Subject: Servo gripper kit for our classroom range

Hello,

We make building parts for school robotics on our own lines: 16 mm square beams, brackets and fasteners. Teachers want a hand for the end of the arm. Please design a two-jaw parallel gripper kit, delivered assembled but without the servo, which schools already have. We expect 10,000 a year.

It should open to at least 55 mm, shut completely, and take a box or a pencil alike: the faces stay within 3° of parallel and bring the work within 1 mm of the middle. It must also hold our 8 mm rods, standing square to the gripper. Open to shut should take under half a second. With the fingers down and bare faces (friction 0.3), it should manage a short 0.6 kg lift on half the servo's stall torque.

The servo is the standard hobby size: case 40.7 x 19.7 mm, four fixing holes on 48 x 10 mm, shaft 14 mm from the nearer pair, 25-tooth 5.9 mm spline with an M3 end screw. The case top is 7 mm above the flanges and the spline ends 12.4 to 13.6 mm above them. It stalls at 1.08 N m and turns 430°/s at 6 V.

The gripper fixes to the end of our beam with our thumbscrews. The beam has holes every 8 mm along its centre, alternately 8 and 3.7 mm.

Shut, and without the servo, it must fit a tray space of 125 x 105 x 20 mm. Mass: 200 g at most, as the arm is weak. Black, to match the beams.

Pupils will stall it, sometimes with only one finger blocked, and nothing may bend or break. Count on 50,000 grips indoors.

Our target is €8 works cost, assembled, including tooling written off over three years. We can own and run the tools.

Regards,
Purchasing, classroom products

---

**What the grip force allows**

The lift sets the force. 0.6 kg weighs 5.9 N, and two bare faces at friction 0.3 need 5.9 / (2 x 0.3) = 9.8 N each. Half of stall is 0.54 N m, shared by two jaws. If each jaw rides on a crank, its weakest grip comes when the crank points straight ahead, and there the crank may be no longer than 540 / (2 x 9.8) = 27.5 mm.

The abuse case is worse: full stall torque on one jaw, at its fingertip, near full opening. I size the metal for that.

**Keeping the faces parallel**

Fingers on simple pivots are cheapest. With tips 64 mm ahead of the pivots, though, a 55 mm opening leans each finger asin(27.5 / 64) = 25°, and the wedge throws a box out. Jaws sliding on a rail stay parallel. In 105 mm of width, each half has 52 mm; 27.5 mm goes in travel and leaves about 24 mm of guide. A fingertip load 40 mm ahead of it, at friction 0.2, loses 2 x 0.2 x 40 / 24 = two thirds of the force. A screw drive would also struggle with the half second.

So each jaw becomes the far side of a parallelogram: base, crank, jaw and link. A crank of 26.9 mm between pivots would be just inside the limit, but it lifts only 0.61 kg before friction and leaves no reserve. I make it 24.0 mm, for 540 / (2 x 24.0) = 11.2 N a face, so friction may take 13%. It leans 24.1° inward when shut and 53.0° outward when open, a stroke of 77.1°. Each jaw moves 24.0 x (sin 24.1° + sin 53.0°) = 29.0 mm, so the opening is 58 mm. The servo turns one crank directly and covers the stroke in 77.1 / 430 = 0.18 s unloaded.

The second crank must mirror the first, so that the work is centred. Two equal gears, cast as part of the cranks, do it with no further pieces. They sit on 30 mm centres, module 0.6, 50 teeth to the full circle. Only half of each rim is toothed; at both ends of the stroke the mesh is still 45° inside the row. Leaving out the other half saves about 5 g a crank.

**Twenty millimetres of height**

Cranks and links held between two plates would have well-supported pivots. The stack is 7.2 servo stand-off + 3.2 plate + 0.7 + 3.5 arm + 0.7 + 3.2 plate + 1.8 screw head = 20.3 mm, over the tray depth. I use one base plate, with the jaws in its plane. The cranks and two links lie above, and two more links lie below at the outer pivots. Upper and lower links are 8.1 mm apart between mid-planes and steady the jaws against tipping. The servo takes the space under the cranks. The linkage is then 17.0 mm high, and a cover over the gears brings the kit to 18.9 mm.

The length adds up as 46 mm from tail end to gear axes, 21.9 mm to the jaw pins and 42.2 mm of finger: 110.1 mm shut.

**Metal for small teeth**

With only the left jaw blocked, 1.08 N m at 15 mm radius puts 72 N on the teeth. The simple bending stress is 72 / (3.5 x 0.6 x 0.41) = 84 MPa, and I estimate 120 MPa with the notch effect at the root. The spline's height may be 0.6 mm off either way, which leaves as little as 2.7 mm of tooth overlap and raises the estimate to about 155 MPa. Moulded acetal yields at about 65 MPa. Zinc alloy yields at about 220 MPa and die casts fine teeth, the servo spline, posts and pivots in one shot. Aluminium would be lighter, but its dies wear sooner, and the mass limit doesn't force it.

Zinc does fix the plate thickness. Another millimetre would add about 21 g to the base and 9 g to the jaws, and take 170 g to about the limit of 200. I stay at 3.2 mm and put a window in each jaw.

At 10,000 a year, six dies are spread over 30,000 kits. If a small die costs €10,000, each one adds €0.33 to a kit. That is why the link is the same on both faces and serves all four places. The two cranks can't share a die, because their tooth rows differ by half a pitch and only one takes the servo.

**Pivots without bushes**

Eleven shoulder screws at perhaps €0.30 would take €3.30 of the €8. Instead the pivots are cast on base and jaws, 4.94 mm in diameter, and run in bores reamed to 5.0 mm. Each of the fixed-height ones has a 0.7 mm seat and stands 0.2 mm proud of its 3.5 mm arm, so an ordinary M3 x 5 screw tightens on the pivot and leaves the arm free. Eleven such screws, with locking patches, hold the linkage together, and two more hold the cover. In a stall grip at mid-pad with the jaws nearly shut, the crank pin carries about 25 N, or 1.7 MPa on the bore. Grease should do.

In the abuse case the fingertip sees 1080 / 14.46 = 75 N, and the crank pin about 284 N. The crank's elbow then carries about 1,980 N mm on a 6.7 x 3.5 mm section, 75 MPa in bending and about 86 MPa in all. The jaw pin under the driving crank reaches about 82 MPa.

That driving crank needs different treatment, since spline heights vary by 0.6 mm either way. The servo alone sets its height. Its 9.85 mm hub turns in a 10 mm guide in the base, and its eye has 0.6 mm of freedom up and down on a longer jaw pin.

**Faces, stops and the beam**

Play of about 0.06 mm at each end of crank and link lets a loaded jaw turn back by about 0.12 / 22.6 = 0.3°. I toe each face in by that much, so the tips meet first and the pads come level under grip. Pad walls rise 3 mm above the plate, over 21 mm of length. Near the tip, notches of 8 mm diameter and 3.7 mm depth squeeze a rod while 0.6 mm still separates the jaws.

Shut, the jaws stop on each other. Open, their heels land on the base's front edge. The tail is a channel with 2.8 mm lips astride the beam, and repeats its holes.

Left open, the gear mesh could nip a pupil's finger with up to 72 N. A flat steel cover, 1.5 mm thick, lies over it on two posts cast on the base behind the gears, 0.4 mm above the driving crank at its highest. It weighs about 9 g, is cut by laser and so needs no die, and leaves the horn screw and the tail's holes open from above.

**Casting and finish**

Most walls have 1° of draft, the cranks 0.5° and the pivots none. The two gears taper opposite ways, so their flanks lie flat on each other. Backlash is 0.22 mm as cast and about 0.14 mm under black paint. Pivots and bores are masked.

**Assembly and service**

The idler crank goes on the base and is screwed down, then the two upper links, then the driving crank into mesh. The jaws come up from below and take their upper screws. The cover goes on with its two screws. The lower links and their four screws finish it. Everything comes apart with one cross-head driver. The user screws the servo to four tapped posts with M3 screws, which the kit doesn't include, adds the horn screw, and leads the cable under the plate and along the beam, away from the teeth. The kit has no wiring.

**Check against the brief**

- Opening: met, 58 mm, or 56 mm with the servo's travel set 3° short of the stop.
- Shut: met at the tips; without load the pads gape by about 0.1 to 0.5 mm, from toe-in and draft.
- Parallel: met as seen from above, about 1.6° between faces at worst, from toe-in and play at full opening. Over the height of the pads, draft alone leaves 2° between them, and 0.06 mm of play in a 2.9 mm bore can lean each jaw about 1.2° more. That could reach 4.4°, so it isn't shown: the pads need less draft or the pivots a closer fit, then a test under grip.
- Centring: met, about 0.4 mm from backlash and pivot play.
- 8 mm rods: met, squeezed with 0.6 mm left between the jaws.
- Speed: met, 0.18 s unloaded.
- Lift: to be tested; at the weakest crank angle, half torque lifts 2 x 0.3 x 11.2 / 9.81 = 0.69 kg before friction in teeth and pivots. That friction may take 13%, and must be measured. For minutes-long holds at a quarter of stall, count on 0.3 kg; work held level that can swivel, about 0.15 kg.
- Beam: the 16.4 mm channel and the hole pitch fit. Your thumbscrews must suit the holes and reach through 3.2 mm more plate; I still need their size.
- Servo: the hole pattern fits, with 0.2 mm over the case. The spline's height fits on the drawn sizes: it spans 1.2 mm, and the crank has 1.2 mm of travel on its pin as cast, about 1.14 mm under paint. The jaw's own end play, about 0.14 mm each way, covers the difference. Little is left for casting tolerances, so first castings must be tried with the shortest and tallest splines. A servo with a taller case or spline needs a washer on each post.
- Tray: met, 110.1 x 93.6 x 18.9 mm.
- Mass: met, about 170 g.
- Black: met; the castings and the cover are painted, and the screws are bought in black oxide, since nickel heads would show bright.
- Stall: to be tested; the highest stress worked out is the estimated 155 MPa at the tooth root, against a yield of about 220. With the right jaw blocked, the servo's shaft and the hub's guide also share up to 284 N sideways.
- 50,000 grips: to be tested. Teeth and pivots are open to dirt. The cover leaves a slot 5.2 mm high in front and behind; whether a small finger can still reach the teeth through it must be tested too.
- €8: not costed. At the die price assumed above, tooling alone takes 6 x 10,000 / 30,000 = €2.00; castings, reaming, paint and assembly must be priced before dies are ordered. Cast-on pivots, one link for four places and one screw size serve it; the cover and its two screws add to it.

I accept some looseness: a shut tip can move about 1 mm up or down by estimate, and the driving crank sinks 0.6 mm until a servo is fitted. Nothing locks the grip when the servo loses its signal, and 0.6 kg could then fall on a pupil. What an unpowered servo still holds must be tested, and the instructions must keep hands from under a lifted load. The hazard stays open until then; if the servo lets go, the linkage needs a closing spring or a latch, which isn't in the model yet. Users should set the servo's travel two or three degrees short of the open stop, and shouldn't leave it stalled when shut.

design.py (build123d, millimetres) builds the pieces and their assembly, and ends with product, the parts list, where each made piece names the folder of its shop programs. Its other words: bodies: what moves as one, the first standing still; joints: a tree, each at 0 in the pose drawn; stops: copies that meet at the end of a range; loops: pins that close a linkage; couples: gears, screws, belts and cables; order: each copy with the way it comes from, and how far; show: about six seconds of the product at work; stands: false if it is held, hung or bolted down; mounted: what a wall, door or bench holds; part_of: the larger machine; carries: the load of its use; yearly: how many are made in a year; spec: the ratings, loads, sizes and flows of such a product; tools: tool points with their payload.

FILE: design.py
"""Gear-driven parallel jaw gripper kit: nine zinc die castings on eight pivot axes, and a steel cover.

Two meshing cranks and two pairs of links, above and below the base, carry the
jaws as parallelograms. The kit is sold without a drive: one standard hobby servo
is screwed to the posts under the base and turns the driving crank by its spline.
"""
from math import acos, asin, atan2, cos, degrees, hypot, radians, sin, sqrt, tan

from build123d import *


# All castings
DRAFT = 1.0  # degrees
FINE_DRAFT = 0.5  # degrees, on cranks, hub and spline
PLATE = 3.2  # base and jaws
PLATE_EDGE = 0.5
PARTING = 2.6  # above the underside of base and jaws, so that they stay in the ejector half
LEAD_IN = 0.3  # chamfer of bores and pivots

# Sector gears
MODULE = 0.6
TEETH = 50  # on the full circle
PRESSURE_ANGLE = 20
BACKLASH = 0.22  # of the pair, even over the whole face; 0.14 is left after paint
PITCH_R = MODULE * TEETH / 2
TIP_R = PITCH_R + MODULE
ROOT_R = PITCH_R - 1.25 * MODULE
FORM_R = PITCH_R - 0.85 * MODULE  # where the flank meets the round root
WEB_R = ROOT_R - 1.25 * MODULE
SECTOR_ANGLE = 45  # of the straight edge, from the first leg
SECTOR_LAND = 0.25  # the idler's straight edge stands this far past the axis, so that its end teeth keep their tips
DISC_D = 16.0
HORN_HOLE_D = 3.2

# Linkage
GEAR_X = PITCH_R
PIN_SPACING = 22.6  # crank to link, on the base and on each jaw
LINK_X = GEAR_X + PIN_SPACING
ELBOW = 12.0  # first leg of cranks and links
ELBOW_ANGLE = 45
FOREARM = 14.0  # second leg
OPENING = 58.0

# Cranks and links
ARM = 3.5
ARM_WIDTH = 6.7
ARM_EDGE = 0.3
ARM_CORNER = 0.4
LINK_EYE_D = 8.8
LINK_EYE_EDGE = 0.6
CRANK_EYE_D = 8.5
LAND = 3.5  # a square land, as wide as the bar, shows its corners at each eye of a link
LAND_STEP = 0.3  # below each face of the link
SPARE_D = 3.7
SPARE_BACK = 6.3  # from the jaw pin

# Pivots: cast without draft in ground die bushes, from which the zinc shrinks free, and held within 0.03
BORE_D = 5.0  # reamed H7
PIVOT_PLAY = 0.06  # bores and pivots are masked from paint
PIVOT_D = BORE_D - PIVOT_PLAY
SEAT_D = 7.4
SEAT_FOOT_D = 8.0
SEAT = 0.7  # keeps the arms off the plates
END_PLAY = 0.2  # the screw tightens on the pivot; 0.14 is left after paint
PIVOT = SEAT + ARM + END_PLAY
THREAD_D = 3.0  # M3
THREAD_PITCH = 0.5
THREAD_MOUTH = 3.2

# Servo face: standard hobby servo, case 40.7 x 19.7, four M3 on 48 x 10, spline 25T x 5.9 (root 5.4)
# The servo alone sets the driving crank's height: the crank has no seat on the base, its hub slides
# in a guide and its eye on a long jaw pin. Splines that end 12.4 to 13.6 above the flanges run free;
# a taller servo takes an M3 washer on each post
SERVO_HOLES = (48.0, 10.0)  # the far pair
SERVO_SHAFT = 14.0  # from the nearer pair of holes
POST_D = 6.0
SERVO_CASE = 7.0  # top of the case above the flanges
SERVO_SPLINE = 13.0  # end of the spline above the flanges
FLOAT = 0.6  # of the driving crank, up and down
POST = SERVO_CASE + 0.2
COLLAR_D = 14.5  # room for the servo's output collar
COLLAR = 1.9
HUB_HOLE_D = 10.0  # reamed H7
HUB_PLAY = 0.15  # the hub only centres the servo on the mesh
HUB_D = HUB_HOLE_D - HUB_PLAY
GUIDE_D = 12.8  # a ring on the base round the hub
GUIDE = 1.4
GROOVE_D = 13.6  # clears the guide, under the crank
GROOVE = GUIDE  # the guide stays as far from its floor as the crank from the plate
SPLINE_TEETH = 25
SPLINE_D = 6.0  # at the socket's floor, where it is narrowest; 5.96 after paint
SPLINE_ROOT_D = 5.5
SPLINE_LAND = 0.12  # flat of each groove and tooth
SPLINE = 3.7  # depth of the socket
SOCKET_FLOOR = SERVO_SPLINE - (POST + PLATE + SEAT)  # above the crank's underside
HUB = SPLINE - SOCKET_FLOOR

# Base
BASE_WIDTH = 93.6
WING_REAR = -13.6
WING_FRONT = 9.72  # the jaws' heels stop here
NOSE_FRONT = 15.0
NOSE_WIDTH = 46.6
BASE_CORNER = 2.0

# Tail: channel for a 16 mm square building beam, holes 8 and 3.7 at a pitch of 8
BEAM = 16.0
BEAM_PLAY = 0.4
LIP = 2.0
LIP_DEPTH = 2.8
LIP_EDGE = 0.6
LIP_ROOT = 0.4
TAIL_WIDTH = BEAM + BEAM_PLAY + 2 * LIP
TAIL_END = -46.0
TAIL_PITCH = 8.0
TAIL_ROOT = TAIL_END + 2 * TAIL_PITCH
TAIL_CORNER = 0.8
TAIL_HOLES = 5  # large and small in turn; the first is a notch in the end
LIP_END = TAIL_END + (TAIL_HOLES - 1) * TAIL_PITCH
LARGE_D = 8.2  # 8 plus play
SMALL_D = 3.7

# Cover over the mesh: flat steel on two posts behind the gears
COVER = 1.5
COVER_GAP = 0.4  # above the driving crank at its highest
COVER_POSTS = [(-13.0, -20.0), (13.0, -20.0)]
COVER_HOLE_D = 3.4
COVER_CORNER = 2.0
COVER_HALF = [(5.0, -9.8), (9.0, -16.0), (9.0, -24.0), (17.0, -24.0), (17.0, -11.0), (10.0, -4.0), (10.0, 15.0)]  # clears the tail's holes, the idler's screw and the horn screw

# Jaws, outward and forward from the crank pin
FACE = 5.2  # pin to gripping face, at the tip
TOE_IN = 0.3  # degrees: the tips meet first, and the faces lie parallel once the grip has taken up the play
HEEL = 4.7  # pin line to rear edge
FLANK = PIN_SPACING + 4.6
FLANK_END = 3.8
KNEE = (7.4, 26.9)
TIP = (0.6, 42.2)
JAW_CORNER = 2.0
KNEE_R = 5.0
NOTCH_D = 8.0
NOTCH_DEPTH = 3.7  # less than half, so that an 8 mm rod is squeezed before the tips meet
NOTCH_Y = 34.6
NOTCH_LIP = 0.8
WINDOW = [(-0.2, 5.6), (19.4, 5.6), (4.1, 23.4), (-0.2, 23.4)]
WINDOW_CORNER = 1.9
PAD_FROM, PAD_TO = 6.1, 27.5
PAD = 3.0
PAD_ROOT, PAD_TOP = 2.2, 1.3
PAD_BLEND = 0.4

# Pivot screws: truss head M3 x 5, cross recess no. 2
# A locking patch on the thread holds each against the arm that turns under its head
SCREW = 5.0
HEAD_D = 6.5
HEAD = 1.8
HEAD_RIM = 0.4
RECESS_D = 3.8
RECESS_CORE_D = 1.2
RECESS_WIDTH = 0.9
RECESS = 1.6
RECESS_TURN = 35

# Worked out from the sizes above
PIN = (-FOREARM * sin(radians(ELBOW_ANGLE)), ELBOW + FOREARM * cos(radians(ELBOW_ANGLE)))
CRANK = hypot(*PIN)
CLOSED_LEAN = degrees(asin((GEAR_X - FACE) / CRANK))
OPEN_LEAN = degrees(asin((OPENING / 2 + FACE - GEAR_X) / CRANK))
STROKE = CLOSED_LEAN + OPEN_LEAN
BOW = degrees(atan2(-PIN[0], PIN[1]))  # between the first leg and the line of the pivots
PIN_Y = sqrt(CRANK**2 - (GEAR_X - FACE) ** 2)
LINK_PIVOTS = [(-LINK_X, 0), (LINK_X, 0)]
IDLER_PIVOT = (-GEAR_X, 0)
SERVO_POSTS = [(GEAR_X + SERVO_SHAFT - back, side * SERVO_HOLES[1] / 2) for back in (0, SERVO_HOLES[0]) for side in (-1, 1)]
LINK_BORES = [(0, 0), (0, CRANK)]
DRIVE_SEAT, DRIVE_PIVOT = SEAT - FLOAT, SEAT + ARM + FLOAT  # the long pin in the driving crank's eye
COVER_POST = DRIVE_PIVOT + COVER_GAP
TOE = (-FACE, TIP[1] - JAW_CORNER)  # where the jaws meet

# Pivots above and below the plates: place, height of the seat, height of the end
BASE_UPPER = [(place, SEAT, PIVOT) for place in (LINK_PIVOTS[0], IDLER_PIVOT, LINK_PIVOTS[1])]
BASE_LOWER = [(place, SEAT, PIVOT) for place in LINK_PIVOTS]
RIGHT_JAW_LOWER = [((PIN_SPACING, 0), SEAT, PIVOT)]
RIGHT_JAW_UPPER = [((0, 0), DRIVE_SEAT, DRIVE_PIVOT), *RIGHT_JAW_LOWER]
LEFT_JAW_LOWER = [((-PIN_SPACING, 0), SEAT, PIVOT)]
LEFT_JAW_UPPER = [((0, 0), SEAT, PIVOT), *LEFT_JAW_LOWER]


def pivot_threads(upper, lower):
    """One M3 hole right through each pivot and its twin: place, bottom, top."""
    below = {place: end for place, _, end in lower}
    return [(place, -below.get(place, 0), PLATE + end) for place, _, end in upper]


BASE_THREADS = [*pivot_threads(BASE_UPPER, BASE_LOWER), *[(place, -POST, PLATE) for place in SERVO_POSTS],
                *[(place, 0, PLATE + COVER_POST) for place in COVER_POSTS]]
RIGHT_JAW_THREADS = pivot_threads(RIGHT_JAW_UPPER, RIGHT_JAW_LOWER)
LEFT_JAW_THREADS = pivot_threads(LEFT_JAW_UPPER, LEFT_JAW_LOWER)


def drafted(outline, height, angle=DRAFT):
    """The outline drawn up (or down) from its plane, all its walls leaning in."""
    level = outline.faces()[0].center().Z
    way = (0, 0, 1 if height > 0 else -1)
    with BuildPart(mode=Mode.PRIVATE) as slab:
        extrude(outline, amount=abs(height), dir=way)
        walls = slab.faces().filter_by(Plane.XY, reverse=True)
        draft(walls, Plane((0, 0, level), z_dir=way), angle)
    return slab.part


def rims(part, *ends):
    """The edges round the lowest (0) and the highest (-1) faces."""
    levels = part.faces().filter_by(Plane.XY).group_by(Axis.Z)
    return [edge for end in ends for edge in levels[end].edges()]


def two_sided(outline, thickness, edge):
    """A slab that is parted in its middle, with both rims rounded."""
    with BuildPart(mode=Mode.PRIVATE) as slab:
        add(drafted(outline, thickness / 2))
        add(drafted(outline, -thickness / 2))
        fillet(rims(slab, 0, -1), edge)
    return slab.part


def corners(sketch, *points):
    """The sketch's corners at these points."""
    return [sketch.vertices().sort_by_distance((*point, sketch.faces()[0].center().Z))[0] for point in points]


def sharp_corners(sketch):
    """Every vertex of the outline at which it changes direction."""
    edges = sketch.wire().order_edges()
    return corners(sketch, *[tuple(b @ 0)[:2] for a, b in zip([edges[-1], *edges], edges) if (a % 1).get_angle(b % 0) > 1])


def pivot(seat, end):
    """A cast pivot on its seat, standing on z = 0."""
    with BuildPart(mode=Mode.PRIVATE) as boss:
        with BuildSketch(Plane.XZ) as section:
            Polygon((0, 0), (SEAT_FOOT_D / 2, 0), (SEAT_D / 2, seat), (PIVOT_D / 2, seat), (PIVOT_D / 2, end), (0, end), align=None)
            fillet(corners(section, (PIVOT_D / 2, seat)), LEAD_IN)
            chamfer(corners(section, (PIVOT_D / 2, end)), LEAD_IN)
        revolve(axis=Axis.Z)
    return boss.part


def bore(d, bottom, top, mouth):
    """A through hole with a chamfer at both mouths."""
    step = (mouth - d) / 2
    with BuildPart(mode=Mode.PRIVATE) as hole:
        with BuildSketch(Plane.XZ):
            Polygon((0, bottom), (mouth / 2, bottom), (d / 2, bottom + step), (d / 2, top - step), (mouth / 2, top), (0, top), align=None)
        revolve(axis=Axis.Z)
    return hole.part


def with_pivots(plate, upper, lower, threads):
    """A plate with its pivots above and below, and its M3 threads, all through"""
    with BuildPart(mode=Mode.PRIVATE) as piece:
        add(plate)
        for pivots, level, turn in ((upper, PLATE, 0), (lower, 0, 180)):
            for place, seat, end in pivots:
                boss = pivot(seat, end)
                with Locations((*place, level)):
                    add(boss, rotation=(turn, 0, 0))
        for place, bottom, top in threads:
            thread = bore(THREAD_D, bottom, top, THREAD_MOUTH)
            with Locations(place):
                add(thread, mode=Mode.SUBTRACT)
    return piece.part


def make_base():
    shoulder = TAIL_WIDTH / 2 + WING_REAR - TAIL_ROOT
    bay = NOSE_WIDTH / 2 + NOSE_FRONT - WING_FRONT
    half = [(TAIL_WIDTH / 2, TAIL_END), (TAIL_WIDTH / 2, TAIL_ROOT), (shoulder, WING_REAR), (BASE_WIDTH / 2, WING_REAR),
            (BASE_WIDTH / 2, WING_FRONT), (bay, WING_FRONT), (NOSE_WIDTH / 2, NOSE_FRONT)]
    with BuildPart() as base:
        # Plate with the tail's holes
        with BuildSketch(Plane.XY.offset(PARTING), mode=Mode.PRIVATE) as plan:
            Polygon(*half, *[(-x, y) for x, y in reversed(half)], align=None)
            fillet(plan.vertices().filter_by_position(Axis.Y, TAIL_ROOT, NOSE_FRONT), BASE_CORNER)
            for k in range(TAIL_HOLES):
                with Locations((0, TAIL_END + k * TAIL_PITCH)):
                    Circle((SMALL_D if k % 2 else LARGE_D) / 2, mode=Mode.SUBTRACT)
            fillet(plan.vertices().group_by(Axis.Y)[0], TAIL_CORNER)
        add(drafted(plan.sketch, PLATE - PARTING))
        add(drafted(plan.sketch, -PARTING))
        fillet(rims(base, 0, -1), PLATE_EDGE)

        # Lips that straddle the beam
        with BuildSketch(Plane.XY.offset(PARTING), mode=Mode.PRIVATE) as strip:
            with Locations(((TAIL_WIDTH - LIP) / 2, (TAIL_END + LIP_END) / 2)):
                RectangleRounded(LIP, LIP_END - TAIL_END, TAIL_CORNER)
        lip = drafted(strip.sketch, -PARTING - LIP_DEPTH)
        add([lip, lip.mirror(Plane.YZ)])
        fillet(rims(base, 0), LIP_EDGE)

        # Coves at the lips' roots
        wall = BEAM / 2 + BEAM_PLAY / 2 + PARTING * tan(radians(DRAFT))
        with BuildSketch(Plane.XZ.offset(-TAIL_END - TAIL_CORNER)):
            Rectangle(2 * wall + LIP, LIP_ROOT, align=(Align.CENTER, Align.MAX))
            RectangleRounded(2 * wall, LIP_DEPTH, LIP_ROOT, align=(Align.CENTER, Align.MAX), mode=Mode.SUBTRACT)
        extrude(amount=TAIL_END - LIP_END + 2 * TAIL_CORNER)

        # Servo posts
        with BuildSketch(mode=Mode.PRIVATE) as post:
            Circle(POST_D / 2)
        with Locations(*SERVO_POSTS):
            add(drafted(post.sketch, -POST))
        fillet(rims(base, 0), PLATE_EDGE)
        roots = base.edges().filter_by(GeomType.CIRCLE).filter_by(lambda e: abs(e.radius - POST_D / 2) < 1e-4)
        fillet(roots, PLATE_EDGE)

        # Guide for the driving crank's hub, and room for the servo's collar
        slope = tan(radians(2 * DRAFT))
        with Locations((GEAR_X, 0, PLATE)):
            Cone(GUIDE_D / 2, GUIDE_D / 2 - GUIDE * slope, GUIDE, align=(Align.CENTER, Align.CENTER, Align.MIN))
        fillet(rims(base, -1), ARM_EDGE)
        fillet(base.edges().filter_by(GeomType.CIRCLE).filter_by(lambda e: abs(e.radius - GUIDE_D / 2) < 1e-4), ARM_EDGE)
        with BuildSketch(Plane.XZ.shift_origin((GEAR_X, 0, 0))) as opening:
            step = (COLLAR_D / 2 - COLLAR * slope, COLLAR)
            Polygon((0, 0), (COLLAR_D / 2, 0), step, (0, COLLAR), align=None)
            fillet(corners(opening, step), PLATE_EDGE)
        revolve(axis=Axis((GEAR_X, 0, 0), (0, 0, 1)), mode=Mode.SUBTRACT)
        hub_hole = bore(HUB_HOLE_D, COLLAR, PLATE + GUIDE, HUB_HOLE_D + 2 * LEAD_IN)
        with Locations((GEAR_X, 0)):
            add(hub_hole, mode=Mode.SUBTRACT)

        # Posts for the cover
        with BuildSketch(Plane.XY.offset(PLATE), mode=Mode.PRIVATE) as stand:
            Circle(POST_D / 2)
        with Locations(*COVER_POSTS):
            add(drafted(stand.sketch, COVER_POST))
        fillet(base.edges().filter_by(GeomType.CIRCLE).filter_by(lambda e: abs(e.radius - POST_D / 2) < 1e-4), PLATE_EDGE)

        # Pivots: idler and upper links above, lower links below
        add(with_pivots(base.part, BASE_UPPER, BASE_LOWER, BASE_THREADS), mode=Mode.REPLACE)
    return base.part


def jaw_frame():
    """A right-handed jaw without its pivots."""
    face_x = lambda y: -FACE + (TOE[1] - y) * tan(radians(TOE_IN))
    with BuildPart(mode=Mode.PRIVATE) as jaw:
        # Frame with its window and the notch for a rod
        with BuildSketch(Plane.XY.offset(PARTING), mode=Mode.PRIVATE) as plan:
            outline = [(face_x(-HEEL), -HEEL), (FLANK, -HEEL), (FLANK, FLANK_END), KNEE, TIP, (face_x(TIP[1]), TIP[1])]
            Polygon(*outline, align=None)
            fillet(corners(plan, KNEE), KNEE_R)
            fillet(corners(plan, *[point for point in outline if point != KNEE]), JAW_CORNER)
            with Locations((NOTCH_DEPTH - NOTCH_D / 2 - FACE, NOTCH_Y)):
                Circle(NOTCH_D / 2, mode=Mode.SUBTRACT)
            fillet(corners(plan, (-FACE, NOTCH_Y - NOTCH_D / 2), (-FACE, NOTCH_Y + NOTCH_D / 2)), NOTCH_LIP)
            Polygon(*WINDOW, align=None, mode=Mode.SUBTRACT)
            fillet(corners(plan, *WINDOW), WINDOW_CORNER)
        add(drafted(plan.sketch, PLATE - PARTING))
        add(drafted(plan.sketch, -PARTING))
        fillet(rims(jaw, 0, -1), PLATE_EDGE)

        # Pad wall, flush with the gripping face and blended into the frame behind
        with BuildPart(mode=Mode.PRIVATE) as pad:
            top, root = PLATE + PAD, (PAD_ROOT - FACE, PLATE)
            face = [(-FACE + (z - PARTING) * tan(radians(DRAFT)), z) for z in (top, PARTING)]
            with BuildSketch(Plane.XZ.offset(-PAD_FROM)) as section:
                Polygon(*face, (root[0] + PAD_BLEND, PARTING), (root[0] + PAD_BLEND, PLATE), root, (PAD_TOP - FACE, top), align=None)
                fillet(corners(section, root), PAD_BLEND)
            extrude(amount=PAD_FROM - PAD_TO)
            draft(pad.faces().filter_by(Plane.XZ), Plane.XY.offset(PLATE), 2 * DRAFT)
            front = pad.edges().filter_by(lambda e: e.center().Z > PLATE and e.center().X < face[0][0])
            fillet([*{*rims(pad, -1), *front}], PLATE_EDGE)
        add(pad.part.rotate(Axis((*TOE, 0), (0, 0, 1)), TOE_IN))
    return jaw.part


def make_right_jaw():
    with BuildPart() as jaw:
        add(with_pivots(jaw_frame(), RIGHT_JAW_UPPER, RIGHT_JAW_LOWER, RIGHT_JAW_THREADS))
    return jaw.part


def make_left_jaw():
    with BuildPart() as jaw:
        add(with_pivots(jaw_frame().mirror(Plane.YZ), LEFT_JAW_UPPER, LEFT_JAW_LOWER, LEFT_JAW_THREADS))
    return jaw.part


def bent_bar():
    """The two legs that cranks and links share, from the root to the jaw pin."""
    half = ARM_WIDTH / 2
    mitre = half * tan(radians(ELBOW_ANGLE / 2))
    end = [Vector(0, ELBOW) + Vector(side * half, FOREARM).rotate(Axis.Z, ELBOW_ANGLE) for side in (1, -1)]
    with BuildSketch(mode=Mode.PRIVATE) as bar:
        Polygon((half, 0), (half, ELBOW + mitre), *end, (-half, ELBOW - mitre), (-half, 0), align=None)
    return bar.sketch


def make_link():
    """One casting serves all four places: it is the same on both sides of z = 0."""
    with BuildPart() as link:
        # Bar with its spare hole
        with BuildSketch(mode=Mode.PRIVATE) as bar:
            add(bent_bar(), rotation=-BOW)
            fillet(sharp_corners(bar), ARM_CORNER)
            with Locations(Location(LINK_BORES[1], ELBOW_ANGLE - BOW)), Locations((0, -SPARE_BACK)):
                Circle(SPARE_D / 2, mode=Mode.SUBTRACT)
        add(two_sided(bar.sketch, ARM, ARM_EDGE))

        # Eyes with softer rims, and the corners of their lands a step lower
        with BuildSketch(mode=Mode.PRIVATE) as ring:
            Circle(LINK_EYE_D / 2)
        with BuildSketch(mode=Mode.PRIVATE) as square:
            with Locations((0, LAND)):
                RectangleRounded(ARM_WIDTH, LAND / 2, ARM_CORNER, align=(Align.CENTER, Align.MAX))
        eye, land = two_sided(ring.sketch, ARM, LINK_EYE_EDGE), two_sided(square.sketch, ARM - 2 * LAND_STEP, ARM_EDGE)
        for place, way in zip(LINK_BORES, (180, 0)):
            with Locations(Location(place, ELBOW_ANGLE - BOW + way)):
                add(eye)
                add(land)
        hole = bore(BORE_D, -ARM / 2, ARM / 2, BORE_D + 2 * LEAD_IN)
        with Locations(*LINK_BORES):
            add(hole, mode=Mode.SUBTRACT)
    return link.part


def polar(radius, angle):
    return radius * cos(radians(angle)), radius * sin(radians(angle))


def gear_outline(first_tooth):
    """A whole involute wheel with round roots, at its widest face; one tooth points along first_tooth (degrees)."""
    base_r = PITCH_R * cos(radians(PRESSURE_ANGLE))
    involute = lambda r: degrees(tan(acos(base_r / r)) - acos(base_r / r))
    thinning = BACKLASH / 2 - ARM * tan(radians(FINE_DRAFT)) / cos(radians(PRESSURE_ANGLE))  # the draft gives the rest
    half_tooth = lambda r: 90 / TEETH - degrees(thinning / 2 / PITCH_R) + involute(PITCH_R) - involute(r)
    flank = [FORM_R, PITCH_R, TIP_R]
    step = 360 / TEETH
    with BuildSketch(mode=Mode.PRIVATE) as wheel:
        with BuildLine():
            for k in range(TEETH):
                at = first_tooth + k * step
                rise = [polar(r, at - half_tooth(r)) for r in flank]
                fall = [polar(r, at + half_tooth(r)) for r in reversed(flank)]
                ThreePointArc(*rise)
                Line(rise[-1], fall[0])
                ThreePointArc(*fall)
                ThreePointArc(fall[-1], polar(ROOT_R, at + step / 2), polar(FORM_R, at + step - half_tooth(FORM_R)))
        make_face()
    return wheel.sketch


def gear_crank(phase, land, widest):
    """Half a gear with its arm, right-handed, on z = 0; phase: pitches from the straight edge to the first tooth.
    widest: the height of the face from which it tapers. The two cranks taper opposite ways, so their flanks lie flat on each other."""
    level, depth = Plane.XY.offset(widest), ARM - 2 * widest
    with BuildPart(mode=Mode.PRIVATE) as crank:
        with BuildSketch(mode=Mode.PRIVATE) as far_side:
            with Locations(Rot(Z=-SECTOR_ANGLE)), Locations((0, land)):
                Rectangle(4 * GEAR_X, 2 * GEAR_X, align=(Align.CENTER, Align.MIN))

        # Web, disc and arm
        with BuildSketch(mode=Mode.PRIVATE) as plan:
            Circle(WEB_R)
            add(far_side.sketch, mode=Mode.SUBTRACT)
            Circle(DISC_D / 2)
            add(bent_bar())
            with Locations(PIN):
                Circle(CRANK_EYE_D / 2)
            fillet(sharp_corners(plan), ARM_CORNER)
        add(drafted(level * plan.sketch, depth, FINE_DRAFT))
        fillet(rims(crank, -1), ARM_EDGE)

        # Toothed rim
        with BuildSketch(mode=Mode.PRIVATE) as rim:
            add(gear_outline(90 + SECTOR_ANGLE + phase * 360 / TEETH))
            Circle(WEB_R - 2 * ARM_CORNER, mode=Mode.SUBTRACT)
            add(far_side.sketch, mode=Mode.SUBTRACT)
        add(drafted(level * rim.sketch, depth, FINE_DRAFT))

        eye = bore(BORE_D, 0, ARM, BORE_D + 2 * LEAD_IN)
        with Locations(PIN):
            add(eye, mode=Mode.SUBTRACT)
    return crank.part


def make_driving_crank():
    with BuildPart() as crank:
        add(gear_crank(phase=0.5, land=0, widest=ARM))

        # Hub, in a groove that clears the base's guide
        lean = tan(radians(FINE_DRAFT))
        with BuildSketch(Plane.XZ) as hub:
            end = (HUB_D / 2 - (GROOVE + HUB) * lean, -HUB)
            Polygon((0, -HUB), end, (HUB_D / 2, GROOVE), (0, GROOVE), align=None)
            chamfer(corners(hub, end), LEAD_IN)
        revolve(axis=Axis.Z)
        with BuildSketch(Plane.XZ) as groove:
            floor = [(GROOVE_D / 2 - GROOVE * tan(radians(2 * DRAFT)), GROOVE), (HUB_D / 2, GROOVE)]
            Polygon((HUB_D / 2 - GROOVE * lean, 0), (GROOVE_D / 2, 0), *floor, align=None)
            fillet(corners(groove, *floor), LEAD_IN)
        revolve(axis=Axis.Z, mode=Mode.SUBTRACT)

        # Socket for a standard servo's 25T spline; it widens from its floor to its mouth
        with BuildSketch(Plane.XY.offset(SOCKET_FLOOR), mode=Mode.PRIVATE) as spline:
            radii = [SPLINE_D / 2, SPLINE_ROOT_D / 2] * SPLINE_TEETH
            Polygon(*[polar(r, k * 180 / SPLINE_TEETH + side * degrees(SPLINE_LAND / 2 / r)) for k, r in enumerate(radii) for side in (-1, 1)], align=None)
        add(drafted(spline.sketch, -SPLINE, -FINE_DRAFT), mode=Mode.SUBTRACT)
        with Locations((0, 0, -HUB)):
            Cone(SPLINE_D / 2 + LEAD_IN, 0, SPLINE_D / 2 + LEAD_IN, align=(Align.CENTER, Align.CENTER, Align.MIN), mode=Mode.SUBTRACT)

        # Hole for the servo's M3 horn screw
        with Locations((0, 0, ARM)):
            Hole(HORN_HOLE_D / 2)
    return crank.part


def make_idler_crank():
    with BuildPart() as crank:
        add(gear_crank(phase=0, land=SECTOR_LAND, widest=0))
        mirror(about=Plane.YZ, mode=Mode.REPLACE)
        add(bore(BORE_D, 0, ARM, BORE_D + 2 * LEAD_IN), mode=Mode.SUBTRACT)
    return crank.part


def make_cover():
    """A flat plate that keeps fingers out of the mesh; its underside is z = 0."""
    with BuildPart() as cover:
        with BuildSketch() as plan:
            Polygon(*COVER_HALF, *[(-x, y) for x, y in reversed(COVER_HALF)], align=None)
            fillet(plan.vertices(), COVER_CORNER)
            with Locations(*COVER_POSTS):
                Circle(COVER_HOLE_D / 2, mode=Mode.SUBTRACT)
        extrude(amount=COVER)
    return cover.part


def make_pivot_screw():
    with BuildPart() as screw:
        with BuildSketch(Plane.XZ):
            with BuildLine():
                Polyline((0, HEAD), (0, -SCREW), (THREAD_D / 2 - LEAD_IN, -SCREW), (THREAD_D / 2, LEAD_IN - SCREW), (THREAD_D / 2, 0), (HEAD_D / 2, 0), (HEAD_D / 2, HEAD_RIM))
                TangentArc((0, HEAD), (HEAD_D / 2, HEAD_RIM), tangent=(1, 0))
            make_face()
        revolve(axis=Axis.Z)

        # Cross recess
        for plane in (Plane.XZ, Plane.YZ):
            with BuildSketch(plane):
                Polygon((-RECESS_CORE_D / 2, HEAD - RECESS), (RECESS_CORE_D / 2, HEAD - RECESS), (RECESS_D / 2 + LEAD_IN, HEAD), (-RECESS_D / 2 - LEAD_IN, HEAD), align=None)
            extrude(amount=RECESS_WIDTH / 2, both=True, mode=Mode.SUBTRACT)
        with Locations((0, 0, HEAD)):
            Cone(RECESS_CORE_D / 3, RECESS_CORE_D, RECESS, align=(Align.CENTER, Align.CENTER, Align.MAX), mode=Mode.SUBTRACT)
    return screw.part


# Heights in the assembly; the servo posts end at z = 0
BASE_Z = POST
UPPER_Z = BASE_Z + PLATE + SEAT  # underside of cranks and upper links
LOWER_Z = BASE_Z - SEAT  # top of the lower links
JAW_LINK_X = FACE + PIN_SPACING
OUTER_PIVOTS = [*LINK_PIVOTS, (-JAW_LINK_X, PIN_Y), (JAW_LINK_X, PIN_Y)]
UPPER_SCREWS = [*[(place, PIVOT) for place in OUTER_PIVOTS], ((-FACE, PIN_Y), PIVOT), ((FACE, PIN_Y), DRIVE_PIVOT), (IDLER_PIVOT, PIVOT)]

if __name__ == "__main__":
    link, screw = make_link(), make_pivot_screw()
    over = Rot(Y=180)
    assembly = Compound(children=[
        Location((0, 0, BASE_Z)) * make_base(),  # Base-1
        Location((GEAR_X, 0, UPPER_Z), CLOSED_LEAN - BOW) * make_driving_crank(),  # Driving crank-1
        Location((-GEAR_X, 0, UPPER_Z), BOW - CLOSED_LEAN) * make_idler_crank(),  # Idler crank-1
        Location((FACE, PIN_Y, BASE_Z)) * make_right_jaw(),  # Right jaw-1
        Location((-FACE, PIN_Y, BASE_Z)) * make_left_jaw(),  # Left jaw-1
        Location((LINK_X, 0, UPPER_Z + ARM / 2), CLOSED_LEAN) * link,  # Link-1
        Location((-LINK_X, 0, UPPER_Z + ARM / 2), -CLOSED_LEAN) * over * link,  # Link-2
        Location((LINK_X, 0, LOWER_Z - ARM / 2), CLOSED_LEAN) * link,  # Link-3
        Location((-LINK_X, 0, LOWER_Z - ARM / 2), -CLOSED_LEAN) * over * link,  # Link-4
        Location((0, 0, BASE_Z + PLATE + COVER_POST)) * make_cover(),  # Cover-1
        *[Location((x, y, BASE_Z + PLATE + end), RECESS_TURN) * screw for (x, y), end in UPPER_SCREWS],  # Pivot screw
        *[Location((x, y, BASE_Z - PIVOT), RECESS_TURN) * over * screw for x, y in OUTER_PIVOTS],  # Pivot screw
        *[Location((x, y, BASE_Z + PLATE + COVER_POST + COVER), RECESS_TURN) * screw for x, y in COVER_POSTS],  # Pivot screw
    ])

UP, DOWN = [0, 0, 1], [0, 0, -1]
PAD_CENTRE = [0, PIN_Y + (PAD_FROM + PAD_TO) / 2, BASE_Z + PLATE]
SERVO_TORQUE = 1.08  # N m at stall, a metal-geared standard servo at 6 V
GRIP_FORCE = round(1000 * SERVO_TORQUE / (2 * PIN_Y), 1)  # N on each pad, near the closed end
PAYLOAD = 0.6  # kg


def casting(folder, threads=()):
    """A black zinc piece; threads: (x, y), bottom and top of each M3 hole."""
    tapped = [{"male": False, "d": THREAD_D, "pitch": THREAD_PITCH, "from": [*place, top], "to": [*place, bottom]} for place, bottom, top in threads]
    return {"folder": folder, "material": "zinc", "finish": "black paint", "threads": tapped}


def hinge(name, on, moves, x, y, axis, z=UPPER_Z, **flags):
    """Every pivot turns through the same stroke, from closed to open."""
    return {"name": name, "type": "hinge", "on": on, "moves": moves, "at": [x, y, z], "axis": axis, "range": [0, STROKE], **flags}


def screws(*numbers):
    """Above: 1 and 2 link roots, 3 and 4 link pins, 5 and 6 crank pins, 7 idler. Below: 8 and 9 link roots, 10 and 11 link pins. On the cover: 12 and 13."""
    return [f"Pivot screw-{n}" for n in numbers]


# Electrics: none in the kit. The user's servo (4.8 to 7.2 V, 2.5 A at stall)
# brings its own motor, gears, potentiometer, board and three-wire lead.
product = {
    "name": "Gear-driven parallel jaw gripper kit",
    "yearly": 10000,
    "part_of": "classroom robot arm with a standard servo",
    "stands": False,
    "mounted": ["Base-1"],
    "pieces": {
        "Base": casting("base", BASE_THREADS),
        "Driving crank": casting("driving_crank"),
        "Idler crank": casting("idler_crank"),
        "Right jaw": casting("right_jaw", RIGHT_JAW_THREADS),
        "Left jaw": casting("left_jaw", LEFT_JAW_THREADS),
        "Link": casting("link"),
        "Cover": {"folder": "cover", "material": "steel", "finish": "black paint", "threads": []},
        "Pivot screw": {"bought": "truss head screw M3x5, cross recess, black oxide, with locking patch", "material": "steel", "finish": "black oxide", "grams": 0.55,
                        "threads": [{"male": True, "d": THREAD_D, "pitch": THREAD_PITCH, "from": [0, 0, 0], "to": [0, 0, -SCREW]}]},
    },
    "bodies": {
        "base": ["Base-1", "Cover-1", *screws(1, 2, 7, 8, 9, 12, 13)],
        "driving crank": ["Driving crank-1"],
        "idler crank": ["Idler crank-1"],
        "right jaw": ["Right jaw-1", *screws(4, 6, 11)],
        "left jaw": ["Left jaw-1", *screws(3, 5, 10)],
        "right upper link": ["Link-1"],
        "left upper link": ["Link-2"],
        "right lower link": ["Link-3"],
        "left lower link": ["Link-4"],
    },
    "joints": [
        # The hub only pilots the crank: the servo's shaft and horn screw carry it, drive it and hold its setting.
        hinge("grip", "base", "driving crank", GEAR_X, 0, DOWN, hosted=True),
        hinge("idler", "base", "idler crank", -GEAR_X, 0, UP),
        hinge("right jaw pin", "driving crank", "right jaw", FACE, PIN_Y, UP),
        hinge("left jaw pin", "idler crank", "left jaw", -FACE, PIN_Y, DOWN),
        hinge("right upper root", "base", "right upper link", LINK_X, 0, DOWN),
        hinge("left upper root", "base", "left upper link", -LINK_X, 0, UP),
        hinge("right lower root", "base", "right lower link", LINK_X, 0, DOWN, LOWER_Z),
        hinge("left lower root", "base", "left lower link", -LINK_X, 0, UP, LOWER_Z),
    ],
    "loops": [{"between": [f"{side} {layer} link", f"{side} jaw"], "at": [x, PIN_Y, z], "axis": UP}
              for side, x in (("right", JAW_LINK_X), ("left", -JAW_LINK_X)) for layer, z in (("upper", UPPER_Z), ("lower", LOWER_Z))],
    "couples": [{"follows": "idler", "drive": "grip", "ratio": 1, "between": ["Idler crank-1", "Driving crank-1"]}],
    "stops": [{"joint": "grip", "at": 0, "between": ["Right jaw-1", "Left jaw-1"]},
              {"joint": "grip", "at": STROKE, "between": ["Right jaw-1", "Base-1"]},
              {"joint": "idler", "at": STROKE, "between": ["Left jaw-1", "Base-1"]}],
    "tools": [{"on": "Right jaw-1", "at": PAD_CENTRE, "payload_kg": PAYLOAD}],
    "carries": [{"on": ["Right jaw-1", "Left jaw-1"], "newtons": round(9.81 * PAYLOAD)}],
    "order": [  # pivots, seats and teeth go in greased
        {"put": ["Base-1"]},
        {"put": ["Idler crank-1"], "from": UP, "travel": 20},
        {"put": screws(7), "from": UP, "travel": 20},
        {"put": ["Link-1", "Link-2"], "from": UP, "travel": 20},
        {"put": screws(1, 2), "from": UP, "travel": 20},
        {"put": ["Driving crank-1"], "from": UP, "travel": 20},
        {"put": ["Left jaw-1"], "from": DOWN, "travel": 25},
        {"put": screws(3, 5), "from": UP, "travel": 20},
        {"put": ["Right jaw-1"], "from": DOWN, "travel": 25},
        {"put": screws(4, 6), "from": UP, "travel": 20},
        {"put": ["Cover-1"], "from": UP, "travel": 20},
        {"put": screws(12, 13), "from": UP, "travel": 20},
        {"put": ["Link-3", "Link-4"], "from": DOWN, "travel": 20},
        {"put": screws(8, 9, 10, 11), "from": DOWN, "travel": 20},
    ],
    "show": [
        {"move": {"grip": STROKE}, "seconds": 1.6},
        {"move": {"grip": CLOSED_LEAN}, "seconds": 1.4},
        {"move": {"grip": STROKE}, "seconds": 1.2},
        {"move": {"grip": 0}, "seconds": 1.8},
    ],
    "spec": {
        "size": [111, 95, None],
        "grams": 170,
        "loads": [{"joint": "grip", "newton_metres": SERVO_TORQUE},
                  {"on": "Right jaw-1", "newtons": GRIP_FORCE, "way": [1, 0, 0], "at": PAD_CENTRE},
                  {"on": "Left jaw-1", "newtons": GRIP_FORCE, "way": [-1, 0, 0], "at": PAD_CENTRE}],
    },
}
